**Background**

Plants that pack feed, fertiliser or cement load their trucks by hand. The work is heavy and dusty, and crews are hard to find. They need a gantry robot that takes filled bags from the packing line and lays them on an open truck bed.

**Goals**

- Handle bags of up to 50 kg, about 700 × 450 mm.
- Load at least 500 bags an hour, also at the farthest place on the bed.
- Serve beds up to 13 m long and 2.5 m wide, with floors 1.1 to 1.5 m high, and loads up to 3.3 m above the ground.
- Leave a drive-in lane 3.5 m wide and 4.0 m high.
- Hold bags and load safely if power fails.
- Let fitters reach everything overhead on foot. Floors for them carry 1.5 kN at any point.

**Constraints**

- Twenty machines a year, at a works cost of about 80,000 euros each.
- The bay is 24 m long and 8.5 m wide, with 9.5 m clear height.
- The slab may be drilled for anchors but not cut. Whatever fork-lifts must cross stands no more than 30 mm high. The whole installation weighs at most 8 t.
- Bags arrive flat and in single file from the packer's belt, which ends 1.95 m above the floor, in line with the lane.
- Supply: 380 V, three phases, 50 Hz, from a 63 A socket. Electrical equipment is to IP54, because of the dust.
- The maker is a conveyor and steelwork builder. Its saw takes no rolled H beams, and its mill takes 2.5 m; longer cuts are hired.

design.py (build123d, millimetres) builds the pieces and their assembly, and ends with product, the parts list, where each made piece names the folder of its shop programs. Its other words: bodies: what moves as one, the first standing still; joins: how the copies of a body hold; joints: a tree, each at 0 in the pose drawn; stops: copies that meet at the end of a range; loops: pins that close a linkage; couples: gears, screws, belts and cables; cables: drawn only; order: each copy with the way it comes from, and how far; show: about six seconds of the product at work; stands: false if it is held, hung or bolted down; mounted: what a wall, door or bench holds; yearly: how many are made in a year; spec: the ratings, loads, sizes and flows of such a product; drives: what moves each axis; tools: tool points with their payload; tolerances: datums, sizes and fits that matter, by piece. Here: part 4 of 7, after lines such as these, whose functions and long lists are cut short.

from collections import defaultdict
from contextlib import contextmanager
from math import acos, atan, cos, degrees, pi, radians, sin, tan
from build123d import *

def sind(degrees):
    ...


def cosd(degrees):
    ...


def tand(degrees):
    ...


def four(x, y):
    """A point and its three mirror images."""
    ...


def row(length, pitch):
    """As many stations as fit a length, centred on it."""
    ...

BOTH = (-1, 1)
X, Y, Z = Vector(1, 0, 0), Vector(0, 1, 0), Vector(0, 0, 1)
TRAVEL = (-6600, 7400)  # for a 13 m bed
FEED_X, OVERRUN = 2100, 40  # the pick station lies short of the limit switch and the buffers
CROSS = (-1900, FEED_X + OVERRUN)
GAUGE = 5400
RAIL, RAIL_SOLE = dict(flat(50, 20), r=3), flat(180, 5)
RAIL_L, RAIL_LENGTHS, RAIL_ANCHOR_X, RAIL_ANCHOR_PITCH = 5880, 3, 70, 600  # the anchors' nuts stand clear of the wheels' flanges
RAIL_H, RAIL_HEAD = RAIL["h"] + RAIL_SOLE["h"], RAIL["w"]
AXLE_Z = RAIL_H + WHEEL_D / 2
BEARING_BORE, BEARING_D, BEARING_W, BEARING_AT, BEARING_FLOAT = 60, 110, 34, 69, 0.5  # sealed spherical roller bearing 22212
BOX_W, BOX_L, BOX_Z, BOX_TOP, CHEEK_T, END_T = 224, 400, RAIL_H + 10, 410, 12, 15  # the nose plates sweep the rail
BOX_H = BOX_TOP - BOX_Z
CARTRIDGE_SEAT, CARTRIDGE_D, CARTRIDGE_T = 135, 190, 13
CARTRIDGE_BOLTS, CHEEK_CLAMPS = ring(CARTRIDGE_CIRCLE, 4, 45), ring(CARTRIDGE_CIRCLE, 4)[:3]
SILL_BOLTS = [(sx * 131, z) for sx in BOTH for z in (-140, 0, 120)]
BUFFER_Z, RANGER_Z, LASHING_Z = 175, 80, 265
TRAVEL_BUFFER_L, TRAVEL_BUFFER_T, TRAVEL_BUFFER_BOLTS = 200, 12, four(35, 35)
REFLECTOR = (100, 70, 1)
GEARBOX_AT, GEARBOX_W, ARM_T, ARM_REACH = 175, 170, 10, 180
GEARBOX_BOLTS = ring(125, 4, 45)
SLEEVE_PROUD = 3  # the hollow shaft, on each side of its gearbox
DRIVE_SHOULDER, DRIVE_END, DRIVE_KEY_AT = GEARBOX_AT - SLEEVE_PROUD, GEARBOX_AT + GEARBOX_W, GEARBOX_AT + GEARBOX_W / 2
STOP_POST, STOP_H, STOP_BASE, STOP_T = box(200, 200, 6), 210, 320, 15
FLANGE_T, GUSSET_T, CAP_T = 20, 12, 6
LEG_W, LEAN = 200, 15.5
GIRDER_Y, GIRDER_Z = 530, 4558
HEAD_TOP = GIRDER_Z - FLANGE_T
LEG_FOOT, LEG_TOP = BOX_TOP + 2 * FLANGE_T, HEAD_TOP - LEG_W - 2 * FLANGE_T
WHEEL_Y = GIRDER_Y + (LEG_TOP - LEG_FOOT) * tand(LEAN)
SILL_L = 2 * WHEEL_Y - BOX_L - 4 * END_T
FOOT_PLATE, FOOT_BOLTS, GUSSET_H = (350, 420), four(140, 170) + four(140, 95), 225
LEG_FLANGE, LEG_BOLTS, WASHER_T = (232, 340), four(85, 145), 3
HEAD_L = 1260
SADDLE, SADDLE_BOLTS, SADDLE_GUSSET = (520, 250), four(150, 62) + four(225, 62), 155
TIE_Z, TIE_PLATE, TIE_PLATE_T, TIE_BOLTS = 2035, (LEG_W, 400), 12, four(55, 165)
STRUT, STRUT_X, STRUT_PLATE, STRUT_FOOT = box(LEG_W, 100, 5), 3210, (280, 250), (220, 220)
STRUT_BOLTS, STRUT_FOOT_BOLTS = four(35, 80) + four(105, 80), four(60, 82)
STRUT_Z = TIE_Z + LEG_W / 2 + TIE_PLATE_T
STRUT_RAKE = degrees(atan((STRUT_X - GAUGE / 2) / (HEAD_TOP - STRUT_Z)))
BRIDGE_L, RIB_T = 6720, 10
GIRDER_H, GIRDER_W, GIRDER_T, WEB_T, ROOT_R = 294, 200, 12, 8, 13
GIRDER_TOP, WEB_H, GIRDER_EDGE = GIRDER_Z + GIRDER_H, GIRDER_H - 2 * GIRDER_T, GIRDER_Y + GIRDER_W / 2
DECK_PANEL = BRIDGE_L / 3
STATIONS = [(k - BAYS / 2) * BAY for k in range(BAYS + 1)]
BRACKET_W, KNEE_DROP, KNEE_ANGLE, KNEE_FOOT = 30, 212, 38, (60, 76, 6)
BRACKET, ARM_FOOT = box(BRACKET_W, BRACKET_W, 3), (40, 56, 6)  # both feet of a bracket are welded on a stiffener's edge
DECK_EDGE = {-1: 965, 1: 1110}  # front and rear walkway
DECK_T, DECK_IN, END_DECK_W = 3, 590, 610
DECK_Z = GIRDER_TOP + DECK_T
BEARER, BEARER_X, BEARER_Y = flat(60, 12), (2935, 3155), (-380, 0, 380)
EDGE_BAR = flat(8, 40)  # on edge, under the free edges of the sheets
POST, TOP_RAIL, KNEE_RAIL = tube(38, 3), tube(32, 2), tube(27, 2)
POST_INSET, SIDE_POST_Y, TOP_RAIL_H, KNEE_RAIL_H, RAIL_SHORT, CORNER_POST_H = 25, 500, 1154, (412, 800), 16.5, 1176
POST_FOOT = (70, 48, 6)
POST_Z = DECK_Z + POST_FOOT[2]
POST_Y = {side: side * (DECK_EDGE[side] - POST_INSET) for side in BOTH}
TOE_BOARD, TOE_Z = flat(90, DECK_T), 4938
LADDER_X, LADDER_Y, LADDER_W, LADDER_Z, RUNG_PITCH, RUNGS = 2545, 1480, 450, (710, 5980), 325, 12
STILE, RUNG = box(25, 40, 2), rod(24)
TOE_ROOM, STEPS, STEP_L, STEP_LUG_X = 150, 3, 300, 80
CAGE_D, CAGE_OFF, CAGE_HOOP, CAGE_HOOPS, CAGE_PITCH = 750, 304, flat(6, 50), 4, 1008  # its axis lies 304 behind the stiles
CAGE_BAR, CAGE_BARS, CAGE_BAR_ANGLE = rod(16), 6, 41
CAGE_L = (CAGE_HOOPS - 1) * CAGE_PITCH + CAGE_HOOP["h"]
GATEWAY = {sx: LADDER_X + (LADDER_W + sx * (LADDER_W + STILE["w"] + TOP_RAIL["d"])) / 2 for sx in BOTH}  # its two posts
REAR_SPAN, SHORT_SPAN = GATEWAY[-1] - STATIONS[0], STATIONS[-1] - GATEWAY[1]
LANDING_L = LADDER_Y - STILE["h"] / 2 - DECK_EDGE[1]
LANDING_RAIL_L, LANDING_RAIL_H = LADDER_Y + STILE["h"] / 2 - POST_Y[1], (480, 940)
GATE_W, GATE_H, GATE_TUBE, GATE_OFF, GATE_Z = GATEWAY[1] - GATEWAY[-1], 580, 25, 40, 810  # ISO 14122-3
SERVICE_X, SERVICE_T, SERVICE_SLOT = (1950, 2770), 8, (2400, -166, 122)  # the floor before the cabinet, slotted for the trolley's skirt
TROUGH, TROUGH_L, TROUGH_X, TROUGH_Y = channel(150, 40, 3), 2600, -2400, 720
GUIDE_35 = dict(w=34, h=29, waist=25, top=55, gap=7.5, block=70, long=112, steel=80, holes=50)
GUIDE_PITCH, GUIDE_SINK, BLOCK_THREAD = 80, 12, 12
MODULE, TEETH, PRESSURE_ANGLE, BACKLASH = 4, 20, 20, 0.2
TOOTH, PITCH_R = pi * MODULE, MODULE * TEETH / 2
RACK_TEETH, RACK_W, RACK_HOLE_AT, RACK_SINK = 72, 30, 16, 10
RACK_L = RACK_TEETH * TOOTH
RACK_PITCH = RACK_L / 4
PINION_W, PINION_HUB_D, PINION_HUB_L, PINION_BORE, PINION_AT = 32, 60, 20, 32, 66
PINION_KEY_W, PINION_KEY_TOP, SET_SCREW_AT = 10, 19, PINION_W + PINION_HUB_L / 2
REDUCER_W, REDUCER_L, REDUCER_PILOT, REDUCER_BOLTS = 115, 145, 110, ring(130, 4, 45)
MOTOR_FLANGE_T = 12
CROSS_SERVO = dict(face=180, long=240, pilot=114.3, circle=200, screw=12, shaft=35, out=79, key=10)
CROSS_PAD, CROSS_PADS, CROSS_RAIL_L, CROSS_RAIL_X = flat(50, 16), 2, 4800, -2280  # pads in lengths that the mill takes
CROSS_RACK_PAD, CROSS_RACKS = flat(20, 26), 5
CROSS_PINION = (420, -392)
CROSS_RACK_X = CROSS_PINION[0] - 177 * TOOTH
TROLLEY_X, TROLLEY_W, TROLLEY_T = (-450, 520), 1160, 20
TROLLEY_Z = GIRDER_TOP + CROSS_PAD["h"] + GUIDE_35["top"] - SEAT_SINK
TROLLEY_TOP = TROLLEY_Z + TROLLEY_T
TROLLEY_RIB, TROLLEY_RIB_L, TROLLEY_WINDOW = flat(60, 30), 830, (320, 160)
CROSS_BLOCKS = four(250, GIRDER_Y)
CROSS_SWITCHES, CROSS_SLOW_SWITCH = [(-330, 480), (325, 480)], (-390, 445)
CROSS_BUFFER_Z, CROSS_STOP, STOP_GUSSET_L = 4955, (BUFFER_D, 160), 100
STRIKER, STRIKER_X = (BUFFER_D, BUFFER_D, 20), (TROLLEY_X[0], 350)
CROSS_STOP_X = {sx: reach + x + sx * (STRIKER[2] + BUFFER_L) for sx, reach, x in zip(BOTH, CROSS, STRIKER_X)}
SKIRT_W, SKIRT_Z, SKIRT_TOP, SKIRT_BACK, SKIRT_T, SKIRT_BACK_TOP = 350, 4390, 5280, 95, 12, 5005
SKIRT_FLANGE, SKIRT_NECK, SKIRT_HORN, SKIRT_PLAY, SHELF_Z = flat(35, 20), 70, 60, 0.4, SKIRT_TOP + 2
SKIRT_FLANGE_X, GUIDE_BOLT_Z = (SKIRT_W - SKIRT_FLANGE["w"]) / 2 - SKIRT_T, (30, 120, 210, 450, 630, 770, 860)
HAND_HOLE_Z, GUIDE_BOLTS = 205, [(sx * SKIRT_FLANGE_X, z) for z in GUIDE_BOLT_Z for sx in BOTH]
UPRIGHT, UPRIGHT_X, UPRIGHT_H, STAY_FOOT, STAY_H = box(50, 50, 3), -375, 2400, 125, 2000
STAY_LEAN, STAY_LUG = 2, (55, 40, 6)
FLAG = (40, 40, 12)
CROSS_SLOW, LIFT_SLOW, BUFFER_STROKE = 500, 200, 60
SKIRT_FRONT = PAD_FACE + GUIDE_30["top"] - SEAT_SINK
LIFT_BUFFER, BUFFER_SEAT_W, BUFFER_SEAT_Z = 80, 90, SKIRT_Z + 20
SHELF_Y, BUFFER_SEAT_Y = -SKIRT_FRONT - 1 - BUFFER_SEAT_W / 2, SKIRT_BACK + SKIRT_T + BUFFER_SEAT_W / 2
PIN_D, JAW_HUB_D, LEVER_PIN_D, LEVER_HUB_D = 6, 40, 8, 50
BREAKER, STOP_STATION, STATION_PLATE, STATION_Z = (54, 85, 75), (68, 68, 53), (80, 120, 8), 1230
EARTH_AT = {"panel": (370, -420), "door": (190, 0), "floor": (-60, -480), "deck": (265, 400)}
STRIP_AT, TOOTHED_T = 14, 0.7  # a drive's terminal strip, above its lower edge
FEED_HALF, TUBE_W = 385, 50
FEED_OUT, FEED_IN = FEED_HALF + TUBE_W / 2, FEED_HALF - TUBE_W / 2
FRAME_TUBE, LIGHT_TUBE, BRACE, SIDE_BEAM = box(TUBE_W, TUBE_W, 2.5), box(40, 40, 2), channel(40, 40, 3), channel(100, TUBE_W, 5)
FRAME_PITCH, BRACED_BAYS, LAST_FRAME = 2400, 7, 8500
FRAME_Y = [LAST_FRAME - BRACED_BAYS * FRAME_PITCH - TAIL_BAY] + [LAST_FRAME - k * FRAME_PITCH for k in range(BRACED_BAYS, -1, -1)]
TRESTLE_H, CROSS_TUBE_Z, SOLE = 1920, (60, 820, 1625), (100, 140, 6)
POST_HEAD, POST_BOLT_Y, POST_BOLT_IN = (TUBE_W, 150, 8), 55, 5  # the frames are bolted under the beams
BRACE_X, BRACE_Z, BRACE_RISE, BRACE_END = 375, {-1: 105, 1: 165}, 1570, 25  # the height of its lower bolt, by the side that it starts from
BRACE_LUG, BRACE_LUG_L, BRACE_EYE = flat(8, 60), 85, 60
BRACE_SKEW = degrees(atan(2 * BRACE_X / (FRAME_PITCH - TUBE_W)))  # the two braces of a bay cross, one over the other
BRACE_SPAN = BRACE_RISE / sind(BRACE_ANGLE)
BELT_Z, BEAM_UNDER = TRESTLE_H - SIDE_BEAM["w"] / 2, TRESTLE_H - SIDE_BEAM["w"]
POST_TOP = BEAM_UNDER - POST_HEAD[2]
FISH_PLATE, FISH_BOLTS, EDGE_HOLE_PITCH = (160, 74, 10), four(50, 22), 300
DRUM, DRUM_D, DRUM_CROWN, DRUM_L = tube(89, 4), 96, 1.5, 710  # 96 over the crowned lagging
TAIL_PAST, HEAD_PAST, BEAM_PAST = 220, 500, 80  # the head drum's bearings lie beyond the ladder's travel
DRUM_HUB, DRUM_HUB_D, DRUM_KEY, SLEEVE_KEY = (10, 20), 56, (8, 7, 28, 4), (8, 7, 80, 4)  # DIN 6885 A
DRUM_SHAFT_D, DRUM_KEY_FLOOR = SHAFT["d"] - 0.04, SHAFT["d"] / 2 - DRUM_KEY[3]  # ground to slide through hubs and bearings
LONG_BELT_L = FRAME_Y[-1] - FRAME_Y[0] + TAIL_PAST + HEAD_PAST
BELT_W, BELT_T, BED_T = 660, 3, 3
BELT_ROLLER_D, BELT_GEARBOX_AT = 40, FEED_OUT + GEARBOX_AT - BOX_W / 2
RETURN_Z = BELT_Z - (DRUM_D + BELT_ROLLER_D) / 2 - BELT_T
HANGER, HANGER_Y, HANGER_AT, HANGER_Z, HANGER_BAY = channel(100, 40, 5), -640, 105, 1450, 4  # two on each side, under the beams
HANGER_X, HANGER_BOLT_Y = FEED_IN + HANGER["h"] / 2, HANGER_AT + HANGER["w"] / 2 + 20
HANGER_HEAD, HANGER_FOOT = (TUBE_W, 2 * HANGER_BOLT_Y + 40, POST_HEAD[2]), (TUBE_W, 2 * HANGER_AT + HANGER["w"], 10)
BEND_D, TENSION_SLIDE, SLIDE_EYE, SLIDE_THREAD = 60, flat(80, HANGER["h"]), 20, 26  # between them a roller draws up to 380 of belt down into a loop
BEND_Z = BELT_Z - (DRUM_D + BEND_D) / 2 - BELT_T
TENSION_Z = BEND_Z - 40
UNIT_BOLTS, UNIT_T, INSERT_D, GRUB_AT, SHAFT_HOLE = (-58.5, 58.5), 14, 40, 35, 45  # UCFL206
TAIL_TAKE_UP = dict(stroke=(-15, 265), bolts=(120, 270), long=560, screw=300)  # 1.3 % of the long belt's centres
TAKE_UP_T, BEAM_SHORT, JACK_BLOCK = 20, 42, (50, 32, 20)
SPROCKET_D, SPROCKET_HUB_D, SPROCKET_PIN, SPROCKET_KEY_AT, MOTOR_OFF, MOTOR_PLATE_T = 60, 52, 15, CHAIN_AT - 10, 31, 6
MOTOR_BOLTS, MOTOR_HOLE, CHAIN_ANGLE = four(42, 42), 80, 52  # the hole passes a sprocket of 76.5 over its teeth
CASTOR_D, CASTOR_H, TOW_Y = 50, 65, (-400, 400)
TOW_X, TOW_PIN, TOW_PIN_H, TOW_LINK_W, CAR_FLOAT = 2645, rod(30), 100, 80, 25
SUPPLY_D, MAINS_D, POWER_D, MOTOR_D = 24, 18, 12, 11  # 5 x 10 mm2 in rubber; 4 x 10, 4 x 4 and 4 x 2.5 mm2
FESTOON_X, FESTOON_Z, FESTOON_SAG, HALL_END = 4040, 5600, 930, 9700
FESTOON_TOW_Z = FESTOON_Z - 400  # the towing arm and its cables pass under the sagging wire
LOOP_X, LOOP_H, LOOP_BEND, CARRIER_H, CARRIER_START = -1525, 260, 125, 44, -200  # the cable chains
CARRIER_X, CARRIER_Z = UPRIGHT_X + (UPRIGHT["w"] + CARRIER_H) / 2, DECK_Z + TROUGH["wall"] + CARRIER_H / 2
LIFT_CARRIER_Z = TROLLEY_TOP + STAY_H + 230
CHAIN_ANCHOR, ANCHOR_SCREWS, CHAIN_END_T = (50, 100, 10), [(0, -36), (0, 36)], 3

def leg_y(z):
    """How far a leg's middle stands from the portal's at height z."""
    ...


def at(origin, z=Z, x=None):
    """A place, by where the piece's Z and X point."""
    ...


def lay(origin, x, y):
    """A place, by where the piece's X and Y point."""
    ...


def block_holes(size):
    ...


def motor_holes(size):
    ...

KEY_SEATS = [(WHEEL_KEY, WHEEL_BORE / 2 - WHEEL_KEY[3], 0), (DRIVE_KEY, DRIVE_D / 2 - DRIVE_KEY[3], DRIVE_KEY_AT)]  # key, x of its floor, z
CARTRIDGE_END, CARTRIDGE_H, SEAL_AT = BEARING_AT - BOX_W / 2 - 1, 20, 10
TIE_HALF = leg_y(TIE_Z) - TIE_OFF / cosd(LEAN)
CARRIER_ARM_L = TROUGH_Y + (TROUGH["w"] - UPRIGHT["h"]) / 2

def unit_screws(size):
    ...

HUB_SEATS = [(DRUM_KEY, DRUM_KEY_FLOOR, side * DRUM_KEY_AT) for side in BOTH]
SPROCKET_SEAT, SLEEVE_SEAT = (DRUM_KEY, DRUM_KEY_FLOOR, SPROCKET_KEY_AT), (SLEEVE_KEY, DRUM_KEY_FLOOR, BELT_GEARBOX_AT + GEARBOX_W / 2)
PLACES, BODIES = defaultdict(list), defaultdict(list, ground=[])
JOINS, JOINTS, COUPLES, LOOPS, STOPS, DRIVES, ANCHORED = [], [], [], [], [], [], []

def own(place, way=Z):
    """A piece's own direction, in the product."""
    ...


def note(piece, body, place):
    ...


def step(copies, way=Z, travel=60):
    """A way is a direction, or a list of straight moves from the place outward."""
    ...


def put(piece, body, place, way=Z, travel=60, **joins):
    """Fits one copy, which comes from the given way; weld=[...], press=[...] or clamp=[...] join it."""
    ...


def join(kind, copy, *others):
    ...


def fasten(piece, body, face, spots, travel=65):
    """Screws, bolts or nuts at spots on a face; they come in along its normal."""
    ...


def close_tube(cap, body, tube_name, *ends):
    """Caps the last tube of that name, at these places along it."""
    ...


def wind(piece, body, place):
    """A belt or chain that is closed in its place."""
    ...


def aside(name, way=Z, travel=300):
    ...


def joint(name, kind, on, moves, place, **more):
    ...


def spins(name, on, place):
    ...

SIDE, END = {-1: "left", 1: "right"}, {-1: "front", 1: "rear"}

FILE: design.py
def lay_track():
    rails, posts = {}, {}
    stop_y = WHEEL_Y + BOX_L / 2 + END_T + TRAVEL_BUFFER_L + LEG_W / 2
    for sx in BOTH:
        lengths = []
        for k in range(RAIL_LENGTHS):
            start = Vector(sx * GAUGE / 2, sum(TRAVEL) / 2 + (k - RAIL_LENGTHS / 2) * RAIL_L)
            sole = put("Rail sole", "ground", at(start + Z * RAIL_SOLE["h"] / 2, Y, X))
            lengths.append(put("Rail", "ground", at(start + Z * (RAIL_H - RAIL["h"] / 2), Y, X), weld=[sole, *lengths[-1:]]))
            ANCHORED.append(sole)
        rails[sx] = lengths[RAIL_LENGTHS // 2]
        for sy in BOTH:
            spot = Pos(sx * GAUGE / 2, TRAVEL[sy > 0] + sy * stop_y, STOP_T)
            base = put("Stop base", "ground", spot * Pos(0, 0, -STOP_T / 2))
            posts[sx, sy] = put("Stop post", "ground", spot, weld=[base])
            put("Tube cap", "ground", spot * Pos(0, 0, STOP_H + CAP_T / 2), weld=[posts[sx, sy]])
            put("Reflector", "ground", spot * lay((0, -sy * (STOP_POST["h"] + REFLECTOR[2]) / 2, RANGER_Z - STOP_T), X, Z), Y * -sy, glue=[posts[sx, sy]])
            ANCHORED.append(base)
    joint("travel", "slide", "ground", "portal", at((0, 0, RAIL_H), Y), range=list(TRAVEL), lifts_off=True)
    return rails, posts


def fit_take_up(body, beams, centre, along, size, slider, screw):
    """A slider on each beam's web, about the idler; along points out of the beams' ends."""
    _, high, long = JACK_BLOCK
    for beam, sx in zip(beams, BOTH):
        face = at(centre + X * sx * FEED_OUT, X * sx, along)
        jack = face * at((-size["long"], 0, high / 2), -X, Y)
        put("Jack block", body, jack * Pos(0, 0, long / 2 - size["stroke"][0]), own(face), weld=[beam])
        put(slider, body, face * Pos(0, 0, TAKE_UP_T / 2), own(face))
        fasten("Bolt M14x40", body, face, [(-s, 0, TAKE_UP_T) for s in size["bolts"]])
        fasten("Nut M14", body, face * Rot(180, 0, 0), [(-s, 0, SIDE_BEAM["wall"]) for s in size["bolts"]])
        fasten(screw, body, jack, [(0, 0, size["screw"])], size["screw"])


def lock_key(body, hub, z):
    """A set screw on a drum shaft's key."""
    fasten("Set screw", body, hub * at((DRUM_KEY_FLOOR + DRUM_KEY[1] + 10, 0, z), X), [(0, 0)], 12)


def fit_drum(name, body, hub, shaft, way=X):
    """A drum between two beams or cheeks, which it enters from the hub's own way. An idler's bearings sit on its take-up."""
    along, idler, travel = own(hub, way), shaft == "Idler shaft", 140
    with aside(name, along, travel):
        shell = put("Drum tube", name, hub * Pos(0, 0, -DRUM_L / 2))
        for side in BOTH:
            put("Drum hub", name, hub * at((0, 0, side * DRUM_L / 2), Z * side, X), own(hub) * side, weld=[shell])
        lagging = wind("Drum lagging", name, hub * Pos(0, 0, -DRUM_L / 2))
        join("glue", lagging, shell)
    with aside(f"{name} shaft", own(hub), 1000):
        put(shaft, name, hub)
        step([note("Drum key", name, hub * Pos(floor, 0, z)) for _, floor, z in HUB_SEATS], own(hub, X))
    for side in BOTH:
        lock_key(name, hub, side * (DRUM_L + DRUM_HUB[1]) / 2)
        seat = hub * at((0, 0, side * (FEED_OUT + TAKE_UP_T * idler)), Z * side, X)
        step([note("Bearing unit", body, seat), note("Bearing insert", name, seat)], own(seat), 250)
        fasten("Grub screw", name, seat * at((0, DRUM_SHAFT_D / 2 + 5, GRUB_AT), Y), [(0, 0)], 20)
        fasten("Bolt M14x30" if idler else "Bolt M14x35", body, seat, [(x, 0, UNIT_T) for x in UNIT_BOLTS], 150)
        for x in () if idler else UNIT_BOLTS:  # the nuts come in past the shaft
            put("Nut M14", body, seat * Rot(180, 0, 0) * Pos(x, 0, SIDE_BEAM["wall"]), [own(seat) * -16.5, own(hub, -Y) * 28, along * (travel + 100)])
    spins(name, body, at(hub.position, -X))
    return lagging


def fit_belt_roller(name, body, centre, way, kind="Belt", reach=FEED_OUT, bolt="Bolt M8x65"):
    """A roller that runs free on a spindle between two bolts."""
    _, roller = step([note(f"{kind} spindle", body, at(centre, X)), note(f"{kind} roller", name, at(centre, X))], way, 120)
    for sx in BOTH:
        fasten(bolt, body, at(centre + X * sx * reach, X * sx, Y), [(0, 0)], 80)
    spins(name, body, at(centre, -X))
    return roller


def fit_gearmotor(name, body, seat, *bolts_way):
    with aside(f"{name} drive", own(seat)):
        unit = step([note("Conveyor gearmotor", body, seat), note("Gearmotor shaft", name, seat)])
        sprocket = put("Sprocket", name, seat * Rot(180, 0, 0) * Pos(0, 0, MOTOR_OFF), -own(seat))
        put("Cross pin", name, seat * at((-JAW_HUB_D / 2, 0, SPROCKET_PIN - MOTOR_OFF), X), own(seat, X), press=[unit[1], sprocket])
    step([note("Bolt M8x20", body, seat * Rot(180, 0, 0) * Pos(*spot, MOTOR_PLATE_T)) for spot in MOTOR_BOLTS], [own(seat) * -22, *bolts_way])
    spins(name, body, at(seat.position, -X))
    DRIVES.append({"joint": name, "by": unit, "rated": 45, "peak": 67 if name == "incline" else 90, "speed": 840})  # the incline's inverter spares the motor's foot
    return sprocket


def fit_long_belt(head_beam, tail_beams, beds):
    """Its fabric underside slides on the beds: ten bags in a queue drag 1,650 N, and the drum pulls 2,800."""
    name, hub = "long belt", at((FEED_X, LAST_FRAME + HEAD_PAST, BELT_Z), -X, Y)
    tail, seat = hub.position - Y * LONG_BELT_L, hub * Pos(0, 0, BELT_GEARBOX_AT)
    put("Torque pin", "ground", hub * Pos(-ARM_REACH, 0, FEED_OUT), -X, weld=[head_beam])
    fit_take_up("ground", tail_beams, tail, -Y, TAIL_TAKE_UP, "Tail plate", "Tail screw")
    driven = fit_drum(name, "ground", hub, "Head shaft")
    idler = fit_drum("long belt idler", "ground", at(tail, X, -Y), "Idler shaft")
    belt = wind("Long belt", "ground", at(hub.position, X, -Y))
    join("rests", belt, *beds)
    put("Sleeve key", name, hub * Pos(DRUM_KEY_FLOOR, 0, SLEEVE_SEAT[2]), Y)
    unit = hang_gearmotor("Belt", name, "ground", seat, 180)
    COUPLES.append({"follows": "long belt idler", "drive": name, "between": [idler, driven], "belt": belt})
    DRIVES.append({"joint": name, "by": unit, "rated": 135, "peak": 200, "speed": 840})


def across(piece, body, y, z, ends, way=Y):
    """A tube from the conveyor's near side to its far side."""
    return put(piece, body, at((FEED_X - FEED_IN, y, z), X, Y), way, weld=ends)


def rising(origin, angle, sy=1):
    """A member that climbs along the rails, its X upward."""
    return at(origin, (0, sy * cosd(angle), sind(angle)), (0, -sy * sind(angle), cosd(angle)))


def bolt_through(body, face, spots, grip, travel=28, way=None):
    """M10 bolts on a face, and their nuts behind it."""
    step([note("Bolt M10x25", body, face * Pos(*spot)) for spot in spots], way or own(face), travel)
    step([note("Nut M10", body, face * Pos(*spot, -grip) * Rot(180, 0, 0)) for spot in spots], -own(face), 15)


def brace_roots(bay, sx):
    """Where the brace that starts low on the side sx meets its two posts: by frame and side, a place that looks along the brace's plan."""
    low, sy = (bay + 1, -1) if bay % 2 else (bay, 1)
    run = Vector(-sx * sind(BRACE_SKEW), sy * cosd(BRACE_SKEW))
    return {(k, sx * way): at((FEED_X + way * sx * BRACE_X, FRAME_Y[k] + way * sy * TUBE_W / 2, z), run * way, Z.cross(run) * way * sx * sy)
            for k, way, z in ((low, 1, BRACE_Z[sx]), (low + sy, -1, BRACE_Z[sx] + BRACE_RISE))}


def weld_frame(k, braces):
    """Two posts and three cross tubes, with the lugs of its braces."""
    y, posts = FRAME_Y[k], []
    with aside(f"trestle frame {k + 1}", [Z * 30, X * -1300]):
        for sx in BOTH:
            foot = at((FEED_X + sx * FEED_HALF, y, SOLE[2]), Z, X * sx)
            posts.append(put("Trestle post", "ground", foot))
            ANCHORED.append(put("Sole plate", "ground", foot * Pos(0, 0, -SOLE[2] / 2), -Z, weld=posts[-1:]))
            put("Roller spacer", "ground", at((FEED_X + sx * (FEED_IN + FRAME_TUBE["wall"]), y, RETURN_Z), X * sx))  # it keeps the roller's bolt from crushing the post
            put("Post head", "ground", foot * Pos(0, 0, POST_TOP + POST_HEAD[2] / 2 - SOLE[2]), weld=posts[-1:])
        for z in CROSS_TUBE_Z:
            across("Cross tube", "ground", y, z, posts)
        for sx, post in zip(BOTH, posts):
            for root in (roots[k, sx] for roots in braces if (k, sx) in roots):
                put("Brace lug", "ground", root, own(root), weld=[post])
    fit_belt_roller(f"return roller {k + 1}", "ground", Vector(FEED_X, y, RETURN_Z), Z)


def fit_brace(low, high):
    lower, upper = ((root * Pos(0, 0, BRACE_EYE)).position for root in (low, high))
    along, out = (upper - lower).normalized(), own(low, -X)
    back = at(lower + out * BRACE_LUG["w"] / 2, along, out.cross(along))
    put("Trestle brace", "ground", back, [X * 80 * out.X, Z * TRESTLE_H])
    bolt_through("ground", back * at((0, BRACE["wall"], 0), Y, Z), [(0, 0), (BRACE_SPAN, 0)], BRACE["wall"] + BRACE_LUG["w"])


def bolt_under_beam(sx, stations, way=None):
    bolt_through("ground", Pos(FEED_X + sx * (FEED_HALF - POST_BOLT_IN), 0, BEAM_UNDER + SIDE_BEAM["wall"]), [(0, y) for y in stations], SIDE_BEAM["wall"] + POST_HEAD[2], way=way)


def lay_bay(k):
    """Two beams and their bed are welded in the shop, and bolted to the frames and to the last bay on site."""
    beams = []
    with aside(f"trestle bay {k + 1}", [Z * 30, X * -1300]):
        for sx in BOTH:
            piece, run = {0: ("Tail beam", -Y), BRACED_BAYS: ("Drum beam", Y), HANGER_BAY: ("Hanger beam", Y * -sx)}.get(k, ("Side beam", Y * -sx))
            beams.append(put(piece, "ground", at((FEED_X + sx * FEED_OUT, FRAME_Y[k + (run.Y < 0)], BELT_Z), run, run.cross(X * sx))))
        bed = put("Slider bed" if k else "Tail bed", "ground", Pos(FEED_X, (FRAME_Y[k] + FRAME_Y[k + 1]) / 2, BELT_Z + (DRUM_D - BED_T) / 2), weld=beams)
    for sx in BOTH:
        bolt_under_beam(sx, (FRAME_Y[k] + POST_BOLT_Y, FRAME_Y[k + 1] - POST_BOLT_Y))
        if k:
            web = at((FEED_X + sx * FEED_OUT, FRAME_Y[k], BELT_Z), X * sx, Y)
            put("Fish plate", "ground", web * Pos(0, 0, -SIDE_BEAM["wall"] - FISH_PLATE[2] / 2), X * -sx)
            fasten("Bolt M10x20", "ground", web, FISH_BOLTS)
    return beams, bed


def hang_take_up():
    """The hanger frame under the beams: the long belt's slack is taken up here, and the tail screws make it track."""
    hangers, middle = defaultdict(list), Vector(FEED_X, HANGER_Y)
    with aside("hanger frame", -Z, 120):
        for sx in BOTH:
            side = at(middle + X * sx * FEED_HALF, Z, X * sx)
            foot = put("Hanger foot", "ground", side * Pos(0, 0, HANGER_Z - HANGER_FOOT[2] / 2))
            for sy in BOTH:
                hangers[sy].append(put("Hanger", "ground", at(middle + Vector(sx * FEED_IN, sy * HANGER_AT, HANGER_Z), Z, Y * -sx), weld=[foot]))
            put("Hanger head", "ground", side * Pos(0, 0, POST_TOP + POST_HEAD[2] / 2), weld=[pair[-1] for pair in hangers.values()])
        for sy, pair in hangers.items():
            across("Hanger bar", "ground", HANGER_Y + sy * HANGER_AT, HANGER_Z + LIGHT_TUBE["h"] / 2, pair, -Z)
            fit_belt_roller(f"{END[sy]} bend roller", "ground", middle + Vector(0, sy * HANGER_AT, BEND_Z), Z, "Bend", FEED_IN + HANGER["wall"], "Bolt M8x20")
        for sx in BOTH:
            slide = middle + Vector(sx * HANGER_X, 0, TENSION_Z - SLIDE_EYE)
            put("Tension slide", "ground", at(slide, Y, Z), X * sx)
            put("Nut M16", "ground", Pos(slide.X, slide.Y, HANGER_Z), X * sx)
            put("Nut M16", "ground", at((slide.X, slide.Y, HANGER_Z - HANGER_FOOT[2]), -Z), -Z)
            put("Tail screw", "ground", at(slide - Z * (TENSION_SLIDE["w"] / 2 - SLIDE_THREAD + TAIL_TAKE_UP["screw"]), -Z), -Z, TAIL_TAKE_UP["screw"])
        fit_belt_roller("tension roller", "ground", middle + Z * TENSION_Z, Z, "Bend", FEED_IN + TENSION_SLIDE["h"], "Screw M8x55")
    for sx in BOTH:
        bolt_under_beam(sx, [HANGER_Y + side * HANGER_BOLT_Y for side in BOTH], [Z * 28, X * -80 * sx, Z * -600, X * -1300])  # up between the beams


def erect_trestle():
    braces = [brace_roots(bay, sx) for bay in range(1, BRACED_BAYS + 1) for sx in BOTH]
    for k in range(len(FRAME_Y)):
        weld_frame(k, braces)
    for roots in braces:
        fit_brace(*roots.values())
    beams, beds = zip(*[lay_bay(k) for k in range(BRACED_BAYS + 1)])
    hang_take_up()
    fit_long_belt(beams[-1][0], beams[0], beds)


def corner(sx, sy):
    """On a rail, with Y pointing away from the portal's middle."""
    return at((sx * GAUGE / 2, 0, 0), Z, X * sy)

def build_wheel_box(sx, sy, rail, stop):
    """A wheel in its box, whose two seats are bored in line after welding; the front ones are driven."""
    name, driven, out = f"{END[sy]} {SIDE[sx]} wheel", sy < 0, X * sx
    centre = Vector(sx * GAUGE / 2, sy * WHEEL_Y, AXLE_Z)
    hub, frame = at(centre, out, Z), corner(sx, sy) * Pos(0, WHEEL_Y, 0)
    with aside(name):
        axle = put("Drive axle" if driven else "Idler axle", name, hub)
        put("Wheel key", name, hub * Pos(KEY_SEATS[0][1], 0, 0))
        wheel = put("Guide wheel" if sx > 0 else "Wide wheel", name, hub, out, 420, press=[axle])
        put("Axle ring", name, hub, out, 320)
    with aside(name + " box", travel=400):
        top = put("Box top", "portal", frame * Pos(0, 0, BOX_TOP + FLANGE_T / 2))
        cheeks = [put("Wheel cheek", "portal", lay(centre + out * side * (BOX_W - CHEEK_T) / 2, Y, Z), -Z, weld=[top]) for side in BOTH]
        for side, piece in ((-1, "Back plate"), (1, "Nose plate")):
            put(piece, "portal", frame * lay((0, side * (BOX_L + END_T) / 2, BOX_Z + BOX_H / 2), X, Z), Y * sy * side, weld=[top, *cheeks])
        if driven:
            put("Torque pin", "portal", hub * Pos(ARM_REACH, 0, BOX_W / 2), out, weld=[cheeks[1]])
    for side in BOTH:
        face = at(centre, out * side, Z)
        seat = face * Pos(0, 0, BEARING_AT)
        inner, _ = step([note("Wheel bearing inner", name, seat), note("Wheel bearing outer", "portal", seat)], own(face), 280)
        join("press", inner, axle)
        cartridge = put("Bearing cartridge", "portal", face * Pos(0, 0, BOX_W / 2), own(face), 280)
        fasten("Bolt M12x25", "portal", face * Pos(0, 0, BOX_W / 2 + CARTRIDGE_T), CARTRIDGE_BOLTS, 120)
        put("Shaft seal" if driven and side > 0 else "Sealing cap", "portal", face * Pos(0, 0, BOX_W / 2 + SEAL_AT), own(face), 230, press=[cartridge])
    nose = WHEEL_Y + BOX_L / 2 + END_T
    face = corner(sx, sy) * at((0, nose, BUFFER_Z), Y)
    buffer = put("Travel buffer", "portal", face, own(face))
    fasten("Bolt M12x25", "portal", face * Pos(0, 0, TRAVEL_BUFFER_T), TRAVEL_BUFFER_BOLTS, 220)
    fasten("Distance sensor", "portal", corner(sx, sy) * at((0, nose, RANGER_Z), Y), [(0, 0)])
    spins(name, "portal", at(centre, -X))
    COUPLES.append({"follows": name, "drive": "travel", "between": [wheel, rail], "friction": True})
    STOPS.append({"joint": "travel", "at": TRAVEL[sy > 0], "between": [buffer, stop]})
    if driven:
        put("Drive key", name, hub * Pos(KEY_SEATS[1][1], 0, DRIVE_KEY_AT))


def hang_gearmotor(kind, name, body, seat, turn=0):
    """A hollow-shaft gearmotor on the end of its axle; the torque arm is turned toward its pin."""
    out, end = own(seat), seat * Pos(0, 0, GEARBOX_W + SLEEVE_PROUD)
    with aside(f"{name} drive", out, 200):
        unit = step([note(f"{kind} gearmotor", body, seat), note(f"{kind} sleeve", name, seat)])
        put("Torque arm", body, seat * Pos(0, 0, -ARM_T / 2) * Rot(0, 0, turn), -out)
        fasten("Bolt M10x25", body, seat * Rot(180, 0, 0) * Pos(0, 0, ARM_T), GEARBOX_BOLTS)
    cap_shaft(name, end)
    return unit


def cap_shaft(body, end):
    put("Axle washer", body, end * Pos(0, 0, CAP_T / 2), own(end))
    fasten("Bolt M12x30", body, end, [(0, 0, CAP_T)])


def fit_sill(sx):
    """Foil shims behind its flanges line each wheel up with the rail; they aren't drawn"""
    middle = Vector(sx * GAUGE / 2, 0, BOX_Z + BOX_H / 2)
    faces = [lay(middle + Y * sy * SILL_L / 2, X * sy, Z) for sy in BOTH]
    with aside(f"{SIDE[sx]} sill", travel=450):
        sill = put("Sill", "portal", at(middle - Y * SILL_L / 2, Y, X))
        for face in faces:
            put("Sill flange", "portal", face * Pos(0, 0, -END_T / 2), -own(face), weld=[sill])
    for face in faces:
        fasten("Bolt M12x30", "portal", face, SILL_BOLTS)


def tie_face(sx, sy):
    """The end of a tie, looking along it."""
    return corner(sx, sy) * at((0, TIE_HALF, TIE_Z), (0, -cosd(LEAN), -sind(LEAN)), X)


def stand_strut(sx, sy):
    """From the tie out to the end of a girder."""
    foot = at((sx * GAUGE / 2, sy * GIRDER_Y, STRUT_Z), Z, X * sx)
    with aside(f"{END[sy]} {SIDE[sx]} strut", X * sx):
        sole = put("Strut foot", "portal", foot * Pos(0, 0, -TIE_PLATE_T / 2))
        strut = put("Strut", "portal", foot * Rot(0, STRUT_RAKE, 0), weld=[sole])
        put("Strut plate", "portal", Pos(sx * STRUT_X, sy * GIRDER_Y, HEAD_TOP + FLANGE_T / 2), weld=[strut])
    for x, y in STRUT_FOOT_BOLTS:
        put("Bolt M16x45", "portal", foot * Pos(x, y, 0))
        put("Nut M16", "portal", foot * at((x, y, -TIE_PLATE_T - GIRDER_T), -Z), -Z, 35)


def stand_leg(sx, sy):
    foot = corner(sx, sy) * Pos(0, WHEEL_Y, LEG_FOOT)
    with aside(f"{END[sy]} {SIDE[sx]} leg"):
        sole = put("Foot plate", "portal", foot * Pos(0, 0, -FLANGE_T / 2))
        leg = put("Leg", "portal", foot * rising((0, 0, 0), 90 - LEAN, -1), weld=[sole])
        for side, piece in ((-1, "Heel gusset"), (1, "Toe gusset")):
            put(piece, "portal", foot * lay((0, side * LEG_W / 2 / cosd(LEAN), 0), Y * side, Z), Y * sy * side, 120, weld=[sole, leg])
            put("Side gusset", "portal", foot * lay((side * LEG_W / 2, -GUSSET_H / 2 * tand(LEAN), 0), X * side, Z), X * sy * side, 90, weld=[sole, leg])
        put("Leg flange", "portal", corner(sx, sy) * Pos(0, GIRDER_Y, LEG_TOP + FLANGE_T / 2), weld=[leg])
        put("Tie pad", "portal", tie_face(sx, sy) * Pos(0, 0, -TIE_PLATE_T - FLANGE_T / 2), own(tie_face(sx, sy)), weld=[leg])
    fasten("Bolt M20x40", "portal", foot, FOOT_BOLTS)
    if sy < 0:
        face = at((sx * GAUGE / 2, LEG_W / 2 / cosd(LEAN) - leg_y(STATION_Z), STATION_Z), (0, cosd(LEAN), -sind(LEAN)), -X) * Pos(0, 0, STATION_PLATE[2])
        put("Station plate", "portal", face * Pos(0, 0, -STATION_PLATE[2] / 2), own(face), weld=[leg])
        put("Stop station", "portal", face, own(face))
        fasten("Screw M5x10", "portal", face * Pos(0, 0, 4), unit_screws(STOP_STATION))
    return leg


def close_side_frame(sx):
    """The tie and the head beam join two legs."""
    x = sx * GAUGE / 2
    with aside(f"{SIDE[sx]} tie", -Z, 500):
        tie = put("Tie", "portal", at((x, 0, TIE_Z), Z, Y))
        for y in TOW_Y if sx > 0 else ():
            put("Tow pin", "portal", Pos(TOW_X, y, TIE_Z - LEG_W / 2 + GIRDER_T), -X, 80, weld=[tie])
        for sy in BOTH:
            put("Tie plate", "portal", tie_face(sx, sy) * Pos(0, 0, -TIE_PLATE_T / 2), Y * sy, weld=[tie])
    for sy in BOTH:
        fasten("Bolt M16x30", "portal", tie_face(sx, sy), TIE_BOLTS, 35)
    with aside(f"{SIDE[sx]} head"):
        beam = put("Head beam", "portal", at((x, -HEAD_L / 2, HEAD_TOP - LEG_W / 2), Y, X))
        for sy in BOTH:
            put("Tube cap", "portal", at((x, sy * (HEAD_L + CAP_T) / 2, HEAD_TOP - LEG_W / 2), Y, X), Y * sy, weld=[beam])
            put("Head flange", "portal", Pos(x, sy * GIRDER_Y, LEG_TOP + 1.5 * FLANGE_T), -Z, weld=[beam])
            saddle = put("Saddle", "portal", Pos(x, sy * GIRDER_Y, HEAD_TOP + FLANGE_T / 2), weld=[beam])
            for side in BOTH:
                put("Saddle gusset", "portal", lay((x + side * LEG_W / 2, sy * GIRDER_Y, HEAD_TOP), X * side, -Z), X * side, 180, weld=[beam, saddle])
    for sy in BOTH:
        under = at((x, sy * GIRDER_Y, LEG_TOP), -Z, X)
        fasten("Washer M16", "portal", under, LEG_BOLTS, 10)
        fasten("Bolt M16x40", "portal", under * Pos(0, 0, WASHER_T), LEG_BOLTS, 45)
        stand_strut(sx, sy)


def third(x):
    """Which of a walkway's three panels lies at x: -1, 0 or 1."""
    return (x > DECK_PANEL / 2) - (x < -DECK_PANEL / 2)


def weld_girder(sy):
    y, arms, inner, edges = sy * GIRDER_Y, [], [], []
    girder = put("Girder", "portal", Pos(0, y, GIRDER_Z + GIRDER_H / 2))
    for x in STATIONS:
        ribs = {side: put("Stiffener", "portal", lay((x, y + side * WEB_T / 2, GIRDER_Z + GIRDER_T), Y * side, Z), Y * side, 110, weld=[girder]) for side in BOTH}
        inner.append(ribs[-sy])
        root = put("Arm foot", "portal", lay((x, sy * (GIRDER_EDGE + ARM_FOOT[2] / 2), GIRDER_TOP - ARM_FOOT[1] / 2), X, Z), Y * sy, weld=[ribs[sy]])
        arms.append(put(f"{END[sy].title()} arm", "portal", at((x, sy * (GIRDER_EDGE + ARM_FOOT[2]), GIRDER_TOP - BRACKET_W / 2), Y * sy, X), Y * sy, weld=[root]))
        knee = Vector(x, sy * (GIRDER_EDGE + KNEE_FOOT[2]), GIRDER_TOP - BRACKET_W - KNEE_DROP)
        foot = put("Knee foot", "portal", lay(knee - Y * sy * KNEE_FOOT[2] / 2, X, Z), Y * sy, weld=[ribs[sy]])
        put("Knee brace", "portal", rising(knee, KNEE_ANGLE, sy), X, weld=[foot, arms[-1]])
    for sx in BOTH:
        edges.append(put("Edge tube", "portal", at((0, sy * (DECK_EDGE[sy] - BRACKET_W / 2), GIRDER_TOP - BRACKET_W / 2), X * sx, Z), Y * sy,
                         weld=[*edges, *(arm for arm, x in zip(arms, STATIONS) if x * sx > 0)]))
        close_tube("Edge cap", "portal", "Edge tube", BRIDGE_L / 2)
    for k in range(CROSS_PADS):
        put("Cross rail pad", "portal", at((CROSS_RAIL_X + k * CROSS_RAIL_L / CROSS_PADS, y, GIRDER_TOP + CROSS_PAD["h"] / 2), X, Y), weld=[girder])
    for sx, reach, switch in zip(BOTH, CROSS, CROSS_SWITCHES):
        stop = put("Cross stop", "portal", lay((CROSS_STOP_X[sx] + sx * FLANGE_T / 2, y, GIRDER_TOP + CROSS_STOP[1] / 2), Y, Z), weld=[girder])
        put("Stop gusset", "portal", lay((CROSS_STOP_X[sx] + sx * FLANGE_T, y, GIRDER_TOP), X * sx, Z), X * sx, weld=[girder, stop])
        if sy > 0:
            put("Switch flag", "portal", lay((reach + switch[0], switch[1], GIRDER_TOP + FLAG[1] / 2), X, Z), weld=[girder])
            slow = reach + CROSS_SLOW_SWITCH[0] - sx * (CROSS_SLOW - BUFFER_STROKE) / 2
            put("Cross flag", "portal", lay((slow, CROSS_SLOW_SWITCH[1], GIRDER_TOP + FLAG[1] / 2), X, Z), weld=[girder])
    for k in range(CROSS_RACKS) if sy < 0 else ():
        put("Cross rack pad", "portal", at((CROSS_RACK_X + k * RACK_L, CROSS_PINION[1] - PITCH_R - RACK_HOLE_AT, GIRDER_TOP + CROSS_RACK_PAD["h"] / 2), X, Y), weld=[girder])
    decks = {k: put(f"{END[sy].title()} deck", "portal", Pos(k * DECK_PANEL, sy * (DECK_EDGE[sy] + DECK_IN) / 2, GIRDER_TOP + DECK_T / 2),
                    weld=[girder, *(arm for arm, x in zip(arms, STATIONS) if third(x) == k)]) for k in (-1, 0, 1)}
    join("weld", decks[0], decks[-1], decks[1])
    return dict(ribs={-1: inner[0], 1: inner[-1]}, beam=girder, decks=decks, edge=edges[-1])


def weld_post(piece, place, deck, way=Z, rails=()):
    foot = put("Post foot", "portal", place * Pos(0, 0, -POST_FOOT[2] / 2), weld=[deck])
    return put(piece, "portal", place, way, weld=[foot, *rails])


def weld_rails(name, start, run, posts):
    """Two knee rails through the posts, and the top rail in their copes."""
    rails = [put(f"{name} knee rail", "portal", at((*start, POST_Z + h), run, Z), -run, REAR_SPAN, weld=posts) for h in KNEE_RAIL_H]
    return rails + [put(f"{name} top rail", "portal", at((*start, POST_Z + TOP_RAIL_H), run, Z), weld=posts)]


def weld_railing(decks, end_decks):
    def stand(piece, x, sy, way=Z, rails=()):
        return weld_post(piece, Pos(x, POST_Y[sy], POST_Z), decks[sy][third(x)], way.normalized(), rails)

    front, rear = [stand("Post", x, -1) for x in STATIONS[1:-1]], [stand("Post", x, 1) for x in STATIONS[1:-1]]
    rear_rails = weld_rails("Rear", (STATIONS[0], POST_Y[1]), X, rear)
    gateway = {-1: stand("Corner post", GATEWAY[-1], 1, X, rear_rails), 1: stand("Corner post", GATEWAY[1], 1)}
    short_rails = [put(f"Short {piece} rail", "portal", at((GATEWAY[1], POST_Y[1], POST_Z + h), X, Z), X, weld=[gateway[1]])
                   for piece, h in zip(("knee", "knee", "top"), (*KNEE_RAIL_H, TOP_RAIL_H))]
    rear.append(gateway[-1])
    halves, skin = [], (POST["d"] + DECK_T) / 2
    for sx, inner in zip(BOTH, (front[:3], front[3:])):
        x = sx * STATIONS[-1]
        posts = [weld_post("Post", at((x, sy * SIDE_POST_Y, POST_Z), Z, Y), end_decks[sx]) for sy in BOTH]
        halves.append(weld_rails("Front", (x, POST_Y[-1]), X * -sx, inner))
        side_rails = weld_rails("Side", (x, POST_Y[-1]), Y, posts)
        front.append(stand("Corner post", x, -1, X * sx - Y, halves[-1] + side_rails))
        back = stand("Corner post", x, 1, X * sx + Y, side_rails)
        if sx < 0:
            join("weld", back, *rear_rails)
            rear.append(back)
        else:
            join("weld", back, *short_rails)
            put("Short toe board", "portal", at((GATEWAY[1] - POST["d"] / 2, POST_Y[1] + skin, TOE_Z), X, Z), Y, weld=[gateway[1], back])
            put("Festoon arm", "portal", at((x, POST_Y[1], FESTOON_TOW_Z - (SUPPLY_D + TOP_RAIL["d"]) / 2), X, Z), X, weld=[back])
            close_tube("Arm cap", "portal", "Festoon arm", FESTOON_X - x)
        put("Side toe board", "portal", at((x + sx * skin, POST_Y[-1] - POST["d"] / 2, TOE_Z), Y, Z), X * sx, weld=[*posts, front[-1], back])
        put("Front toe board", "portal", at((0, POST_Y[-1] - skin, TOE_Z), X * sx, Z), -Y, weld=[*inner, front[-1]])
    for left, right in zip(*halves):
        join("weld", left, right)
    put("Rear toe board", "portal", at((STATIONS[0] - POST["d"] / 2, POST_Y[1] + skin, TOE_Z), X, Z), Y, weld=rear)
    for k, post in enumerate(PLACES["Corner post"], 1):
        put("Post cap", "portal", post * Pos(0, 0, CORNER_POST_H + DECK_T / 2), weld=[f"Corner post-{k}"])
    return gateway


def fit_earth_stud(sheet, place, t, body="portal"):
    """A clinched stud with toothed washer and nut, which take the earth wire's lug."""
    put("Earth stud", body, place, -own(place), 20, press=[sheet])
    fasten("Toothed washer", body, place, [(0, 0, t)], 20)
    fasten("Nut M6", body, place, [(0, 0, t + TOOTHED_T)], 20)


def anchor_chain(axis, body, holder, end, way=None):
    """A cable chain's bracket, screwed to a tapped pad; the place lies on the chain's middle line."""
    face = end * Pos(0, 0, CHAIN_ANCHOR[2] - CARRIER_H / 2)
    put("Chain anchor", body, face * Pos(0, 0, -CHAIN_ANCHOR[2] / 2), way or own(face), weld=[holder])
    put(f"{axis} chain end", body, face, own(face))
    fasten("Button screw", body, face * Pos(0, 0, CHAIN_END_T), ANCHOR_SCREWS)


def raise_bridge():
    with aside("bridge"):
        girders = {sy: weld_girder(sy) for sy in BOTH}
        beams = [girders[sy]["beam"] for sy in BOTH]
        put("Service deck", "portal", Pos(0, 0, GIRDER_TOP - SERVICE_T / 2), weld=beams)
        end_decks = {}
        for sx in BOTH:
            end_beam = put("End beam", "portal", at((sx * (STATIONS[-1] + RIB_T / 2), sx * (GIRDER_Y - GIRDER_W / 2), GIRDER_Z + GIRDER_H / 2), Y * -sx, Z), X * sx, 120,
                           weld=[girders[sy]["ribs"][sx] for sy in BOTH])
            bearers = [put("Deck bearer", "portal", at((sx * x, GIRDER_W / 2 - GIRDER_Y, GIRDER_TOP - BEARER["h"] / 2), Y, X), weld=beams) for x in BEARER_X]
            outer = sx * (STATIONS[-1] + (RIB_T + EDGE_BAR["w"]) / 2)
            bearers.append(put("Edge bar", "portal", at((outer, GIRDER_W / 2 - GIRDER_Y, GIRDER_TOP - EDGE_BAR["h"] / 2), Y, X), weld=[end_beam]))
            if sx < 0:  # on the right the service deck carries the inner edge
                inner = END_DECK_W - (BRIDGE_L + BEARER["w"]) / 2
                bearers.append(put("Edge bearer", "portal", at((inner, GIRDER_W / 2 - GIRDER_Y, GIRDER_TOP - BEARER["h"] / 2), Y, X), weld=beams))
            end_decks[sx] = put("End deck", "portal", at((sx * (BRIDGE_L - END_DECK_W) / 2, 0, GIRDER_TOP + DECK_T / 2), Z, X * sx), weld=beams + bearers)
        fit_earth_stud(end_decks[1], PLACES["End deck"][1] * Pos(*EARTH_AT["deck"], -DECK_T / 2), DECK_T)
        trough = put("Cable trough", "portal", at((TROUGH_X, TROUGH_Y, DECK_Z), X, Y), weld=[girders[1]["decks"][k] for k in (-1, 0)])
        anchor_chain("Cross", "portal", trough, Pos(CARRIER_START + CHAIN_ANCHOR[0] / 2, TROUGH_Y, CARRIER_Z))
        gateway = weld_railing({sy: girders[sy]["decks"] for sy in BOTH}, end_decks)
    for x, spots, bolt, nut in ((GAUGE / 2, SADDLE_BOLTS, "Bolt M20x65", "Nut M20"), (STRUT_X, STRUT_BOLTS, "Bolt M16x55", "Nut M16")):
        for centre in four(x, GIRDER_Y):
            fasten(bolt, "portal", Pos(*centre, GIRDER_Z + GIRDER_T), spots, 70)
            fasten(nut, "portal", at((*centre, HEAD_TOP), -Z, X), spots, 35)
    return girders[1]["edge"], gateway


def weld_ladder(leg, edge, gateway):
    """Its lowest rung ties it to the back of the rear right leg, whose steps lead up to it. At its head lie a railed landing and a gate."""
    off = (LEG_W + RUNG["d"]) / 2 / cosd(LEAN)
    first = LEG_TOP - (LADDER_Y - off - GIRDER_Y) / tand(LEAN)
    stays, stiles = [], []
    for sx, x in zip(BOTH, (LADDER_X, LADDER_X + LADDER_W)):
        stays.append(put("Ladder stay", "portal", at((x, DECK_EDGE[1], GIRDER_TOP - BRACKET_W / 2), Y, X), Y, weld=[edge]))
        stiles.append(put("Ladder stile", "portal", Pos(x, LADDER_Y, LADDER_Z[0]), Y, weld=stays[-1:]))
        close_tube("Stile cap", "portal", "Ladder stile", 0, LADDER_Z[1] - LADDER_Z[0])
        for h in LANDING_RAIL_H:
            put("Landing rail", "portal", at((GATEWAY[sx], POST_Y[1], POST_Z + h), Y, Z), Y, weld=[gateway[sx], stiles[-1]])
            close_tube("Arm cap", "portal", "Landing rail", LANDING_RAIL_L)
    bars = [put("Landing bar", "portal", at((LADDER_X + BRACKET_W / 2, DECK_EDGE[1] + y, GIRDER_TOP - EDGE_BAR["h"] / 2), X, Y), weld=stays)
            for y in (EDGE_BAR["w"] / 2, LANDING_L - EDGE_BAR["w"] / 2)]
    put("Landing", "portal", Pos(LADDER_X + LADDER_W / 2, DECK_EDGE[1] + LANDING_L / 2, GIRDER_TOP + DECK_T / 2), weld=stays + bars)
    for k in range(RUNGS):
        put("Ladder rung", "portal", at((LADDER_X + STILE["w"] / 2, LADDER_Y, first + k * RUNG_PITCH), X), Y, weld=[leg] * (k == 0) + stiles)
    cage = Pos(LADDER_X + LADDER_W / 2, LADDER_Y + STILE["h"] / 2 + CAGE_OFF, LADDER_Z[1] - CAGE_HOOP["h"] / 2)  # the middle of its top hoop
    hoops = [put("Cage hoop", "portal", cage * Pos(0, 0, -k * CAGE_PITCH), Y, weld=stiles) for k in range(CAGE_HOOPS)]
    for k in range(CAGE_BARS):
        angle = 90 + (k - (CAGE_BARS - 1) / 2) * CAGE_BAR_ANGLE
        inward = Vector(-cosd(angle), -sind(angle), 0)
        put("Cage bar", "portal", cage * Pos(inward * ((CAGE_BAR["d"] - CAGE_D) / 2) - Z * (CAGE_L - CAGE_HOOP["h"] / 2)), inward, weld=hoops)
    for z in (first - k * RUNG_PITCH for k in range(STEPS)):
        middle = Vector(GAUGE / 2, leg_y(z) + off + TOE_ROOM / cosd(LEAN), z)
        lugs = [put("Step lug", "portal", lay(middle + X * sx * STEP_LUG_X, Y, Z), Y, weld=[leg]) for sx in BOTH]
        put("Leg step", "portal", at(middle - X * STEP_L / 2, X), X, STEP_L, weld=lugs)
    pin = Pos(GATEWAY[-1], POST_Y[1] - GATE_OFF, POST_Z + GATE_Z)
    hinge, leaf = step([note("Gate hinge", "portal", pin), note("Gate leaf", "gate", pin)], -Y)
    join("weld", hinge, gateway[-1])
    joint("gate", "hinge", "portal", "gate", at(pin.position, -Z), range=[0, 90], holds_by=[hinge, leaf])
    STOPS.append({"joint": "gate", "at": 0, "between": [leaf, gateway[1]]})


def fit_guide(name, body, rider, size, length, seat, blocks):
    """A profile rail, screwed down, and the blocks that run on it."""
    put(f"{name} rail", body, seat, own(seat))
    fasten("Screw M8x30" if size is GUIDE_35 else "Screw M8x25", body, seat, [(x - length / 2, 0, size["h"] - GUIDE_SINK) for x in row(length, GUIDE_PITCH)])
    for x in sorted(blocks):
        put(f"{name} block", rider, seat * Pos(x, 0, 0), own(seat, X), length / 2 - x + size["long"] / 2 + 2)


def fit_rack(piece, body, seat, lengths):
    """The backlash is set by shifting the rack on its screws, 0.5 either way."""
    rack = put(piece, body, seat, own(seat))
    fasten("Screw M8x30", body, seat, [(x, -RACK_HOLE_AT, RACK_W - RACK_SINK) for x in row(lengths * RACK_L, RACK_PITCH)])
    return rack


def fit_rack_drive(axis, seat, motor, ratio, rack, turn, **rating):
    """Servo, planetary reducer and pinion; the seat's X points at the rack."""
    name, shaft, rotor = axis.title(), f"{axis} pinion", f"{axis} rotor"
    flange = seat * Pos(0, 0, REDUCER_L)
    with aside(f"{axis} reducer", [own(seat) * 200, Z * 1200]):
        _, output, sun = step([note(f"{name} reducer", "trolley", seat), note(f"{name} output", shaft, seat), note(f"{name} input", rotor, seat)])
        pinion = put("Pinion", shaft, seat * Pos(0, 0, -PINION_AT), -own(seat))
        fasten("Set screw", shaft, seat * at((PINION_KEY_TOP + 10, 0, SET_SCREW_AT - PINION_AT), X), [(0, 0)])
        if axis == "cross":  # it hangs; the lift pinion lies level, and the mast's wall keeps it in its rack
            cap_shaft(shaft, seat * at((0, 0, -PINION_AT), -Z))
    for x, y in REDUCER_BOLTS:  # under the motor's plate
        put("Bolt M8x30", "trolley", seat * Pos(x, y, MOTOR_FLANGE_T), [own(seat) * 35, X * 1.5 * own(seat, Vector(x, y)).X, own(seat) * 150])
    servo = step([note(f"{name} servo", "trolley", flange), note(f"{name} rotor", rotor, flange)], own(seat), motor["out"] + 20)
    fasten("Bolt M12x30", "trolley", flange * Pos(0, 0, MOTOR_FLANGE_T), motor_holes(motor))
    spins(shaft, "trolley", seat)
    spins(rotor, "trolley", seat)
    COUPLES.append({"follows": shaft, "drive": axis, "ratio": turn * 360 / (TEETH * TOOTH), "between": [pinion, rack]})
    COUPLES.append({"follows": rotor, "drive": shaft, "ratio": ratio, "between": [sun, output], "unit": True})
    DRIVES.append({"joint": axis, "by": servo, "brake": True, **rating})


def fit_trolley():
    middle = CROSS_RAIL_X + CROSS_RAIL_L / 2
    for sy in BOTH:
        fit_guide("Cross", "portal", "trolley", GUIDE_35, CROSS_RAIL_L, at((middle, sy * GIRDER_Y, GIRDER_TOP + CROSS_PAD["h"]), Z, -X), [middle - x for x, _ in CROSS_BLOCKS[::2]])
    rack = fit_rack("Cross rack", "portal", Pos(CROSS_RACK_X, CROSS_PINION[1] - PITCH_R, GIRDER_TOP + CROSS_RACK_PAD["h"]), CROSS_RACKS)
    with aside("trolley", travel=1700):
        back = put("Skirt back", "trolley", lay((0, SKIRT_BACK + SKIRT_T / 2, SKIRT_Z), X, Z))
        sides = [put("Skirt side", "trolley", lay((sx * (SKIRT_W - SKIRT_T) / 2, -SKIRT_FRONT, SKIRT_Z), Y, Z), -Y, weld=[back]) for sx in BOTH]
        for sx, side in zip(BOTH, sides):
            put("Skirt flange", "trolley", Pos(sx * SKIRT_FLANGE_X, SKIRT_FLANGE["h"] / 2 - SKIRT_FRONT, SKIRT_Z), -Y, weld=[side])
        with aside("trolley deck", -Z, 600):
            deck = put("Trolley plate", "trolley", Pos(0, 0, TROLLEY_Z + TROLLEY_T / 2), weld=[back, *sides])
            for sx, side in zip(BOTH, sides):
                start = (sx * (SKIRT_W + SKIRT_PLAY + TROLLEY_RIB["h"]) / 2, -TROLLEY_RIB_L / 2, TROLLEY_Z - TROLLEY_RIB["w"] / 2)
                put("Trolley rib", "trolley", at(start, Y, Z), -Z, weld=[deck, side])
        put("Buffer shelf", "trolley", Pos(0, SHELF_Y, SHELF_Z + TROLLEY_T / 2), travel=80, weld=sides)
        put("Buffer seat", "trolley", Pos(0, BUFFER_SEAT_Y, BUFFER_SEAT_Z + TROLLEY_T / 2), Y, weld=[back])
        upright = put("Cable upright", "trolley", Pos(UPRIGHT_X, 0, TROLLEY_TOP), weld=[deck])
        close_tube("Frame cap", "trolley", "Cable upright", UPRIGHT_H)
        arm = put("Carrier arm", "trolley", at((UPRIGHT_X, UPRIGHT["h"] / 2, CARRIER_Z + LOOP_H - (CARRIER_H + UPRIGHT["h"]) / 2), Y, X), Y, weld=[upright])
        close_tube("Frame cap", "trolley", "Carrier arm", CARRIER_ARM_L)
        strikers = {(sx, sy): put("Striker", "trolley", lay((x + sx * STRIKER[2] / 2, sy * GIRDER_Y, CROSS_BUFFER_Z), Y, Z), X * sx, weld=[deck])
                    for sx, x in zip(BOTH, STRIKER_X) for sy in BOTH}
        stay = put("Upright stay", "trolley", Pos(UPRIGHT_X + STAY_FOOT, 0, TROLLEY_TOP) * Rot(0, -STAY_LEAN, 0), Y, weld=[deck])
        put("Stay lug", "trolley", Pos(UPRIGHT_X + (UPRIGHT["w"] + STAY_LUG[0]) / 2, 0, TROLLEY_TOP + STAY_H + STAY_LUG[2] / 2), X, weld=[upright, stay])
        anchor_chain("Cross", "trolley", arm, Pos(UPRIGHT_X, TROUGH_Y, CARRIER_Z + LOOP_H))
        anchor_chain("Lift", "trolley", upright, at((CARRIER_X, 0, LIFT_CARRIER_Z - CHAIN_ANCHOR[0] / 2), X, Z))
        front = lay((0, -SKIRT_FRONT - TROLLEY_T / 2, SKIRT_Z), X, Z)
        put("Guide plate", "trolley", front, -Z, SHELF_Z - SKIRT_Z)
        fasten("Bolt M8x35", "trolley", front * Pos(0, 0, TROLLEY_T / 2), GUIDE_BOLTS)
    for centre in CROSS_BLOCKS:
        fasten("Screw M8x30", "trolley", Pos(*centre, TROLLEY_TOP), block_holes(GUIDE_35))
    fasten("Cross switch", "trolley", Pos(0, 0, TROLLEY_TOP), CROSS_SWITCHES, 1200)
    put("Cross switch", "trolley", Pos(*CROSS_SLOW_SWITCH, TROLLEY_TOP), [Z * 60, X * -60, Z * 1200])  # under the carrier arm
    joint("cross", "slide", "portal", "trolley", at((0, 0, TROLLEY_Z), X), range=list(CROSS))
    for sx, reach in zip(BOTH, CROSS):
        face = at((CROSS_STOP_X[sx], 0, CROSS_BUFFER_Z), X * -sx, Y)
        buffers = fasten("Cross buffer", "portal", face, [(sy * GIRDER_Y, 0) for sy in BOTH], 25)
        STOPS.append({"joint": "cross", "at": reach, "between": [strikers[sx, -1], buffers[0]]})
    fit_rack_drive("cross", at((*CROSS_PINION, TROLLEY_TOP), Z, -Y), CROSS_SERVO, 5, rack, -1, rated=2020, peak=5000, speed=2000)
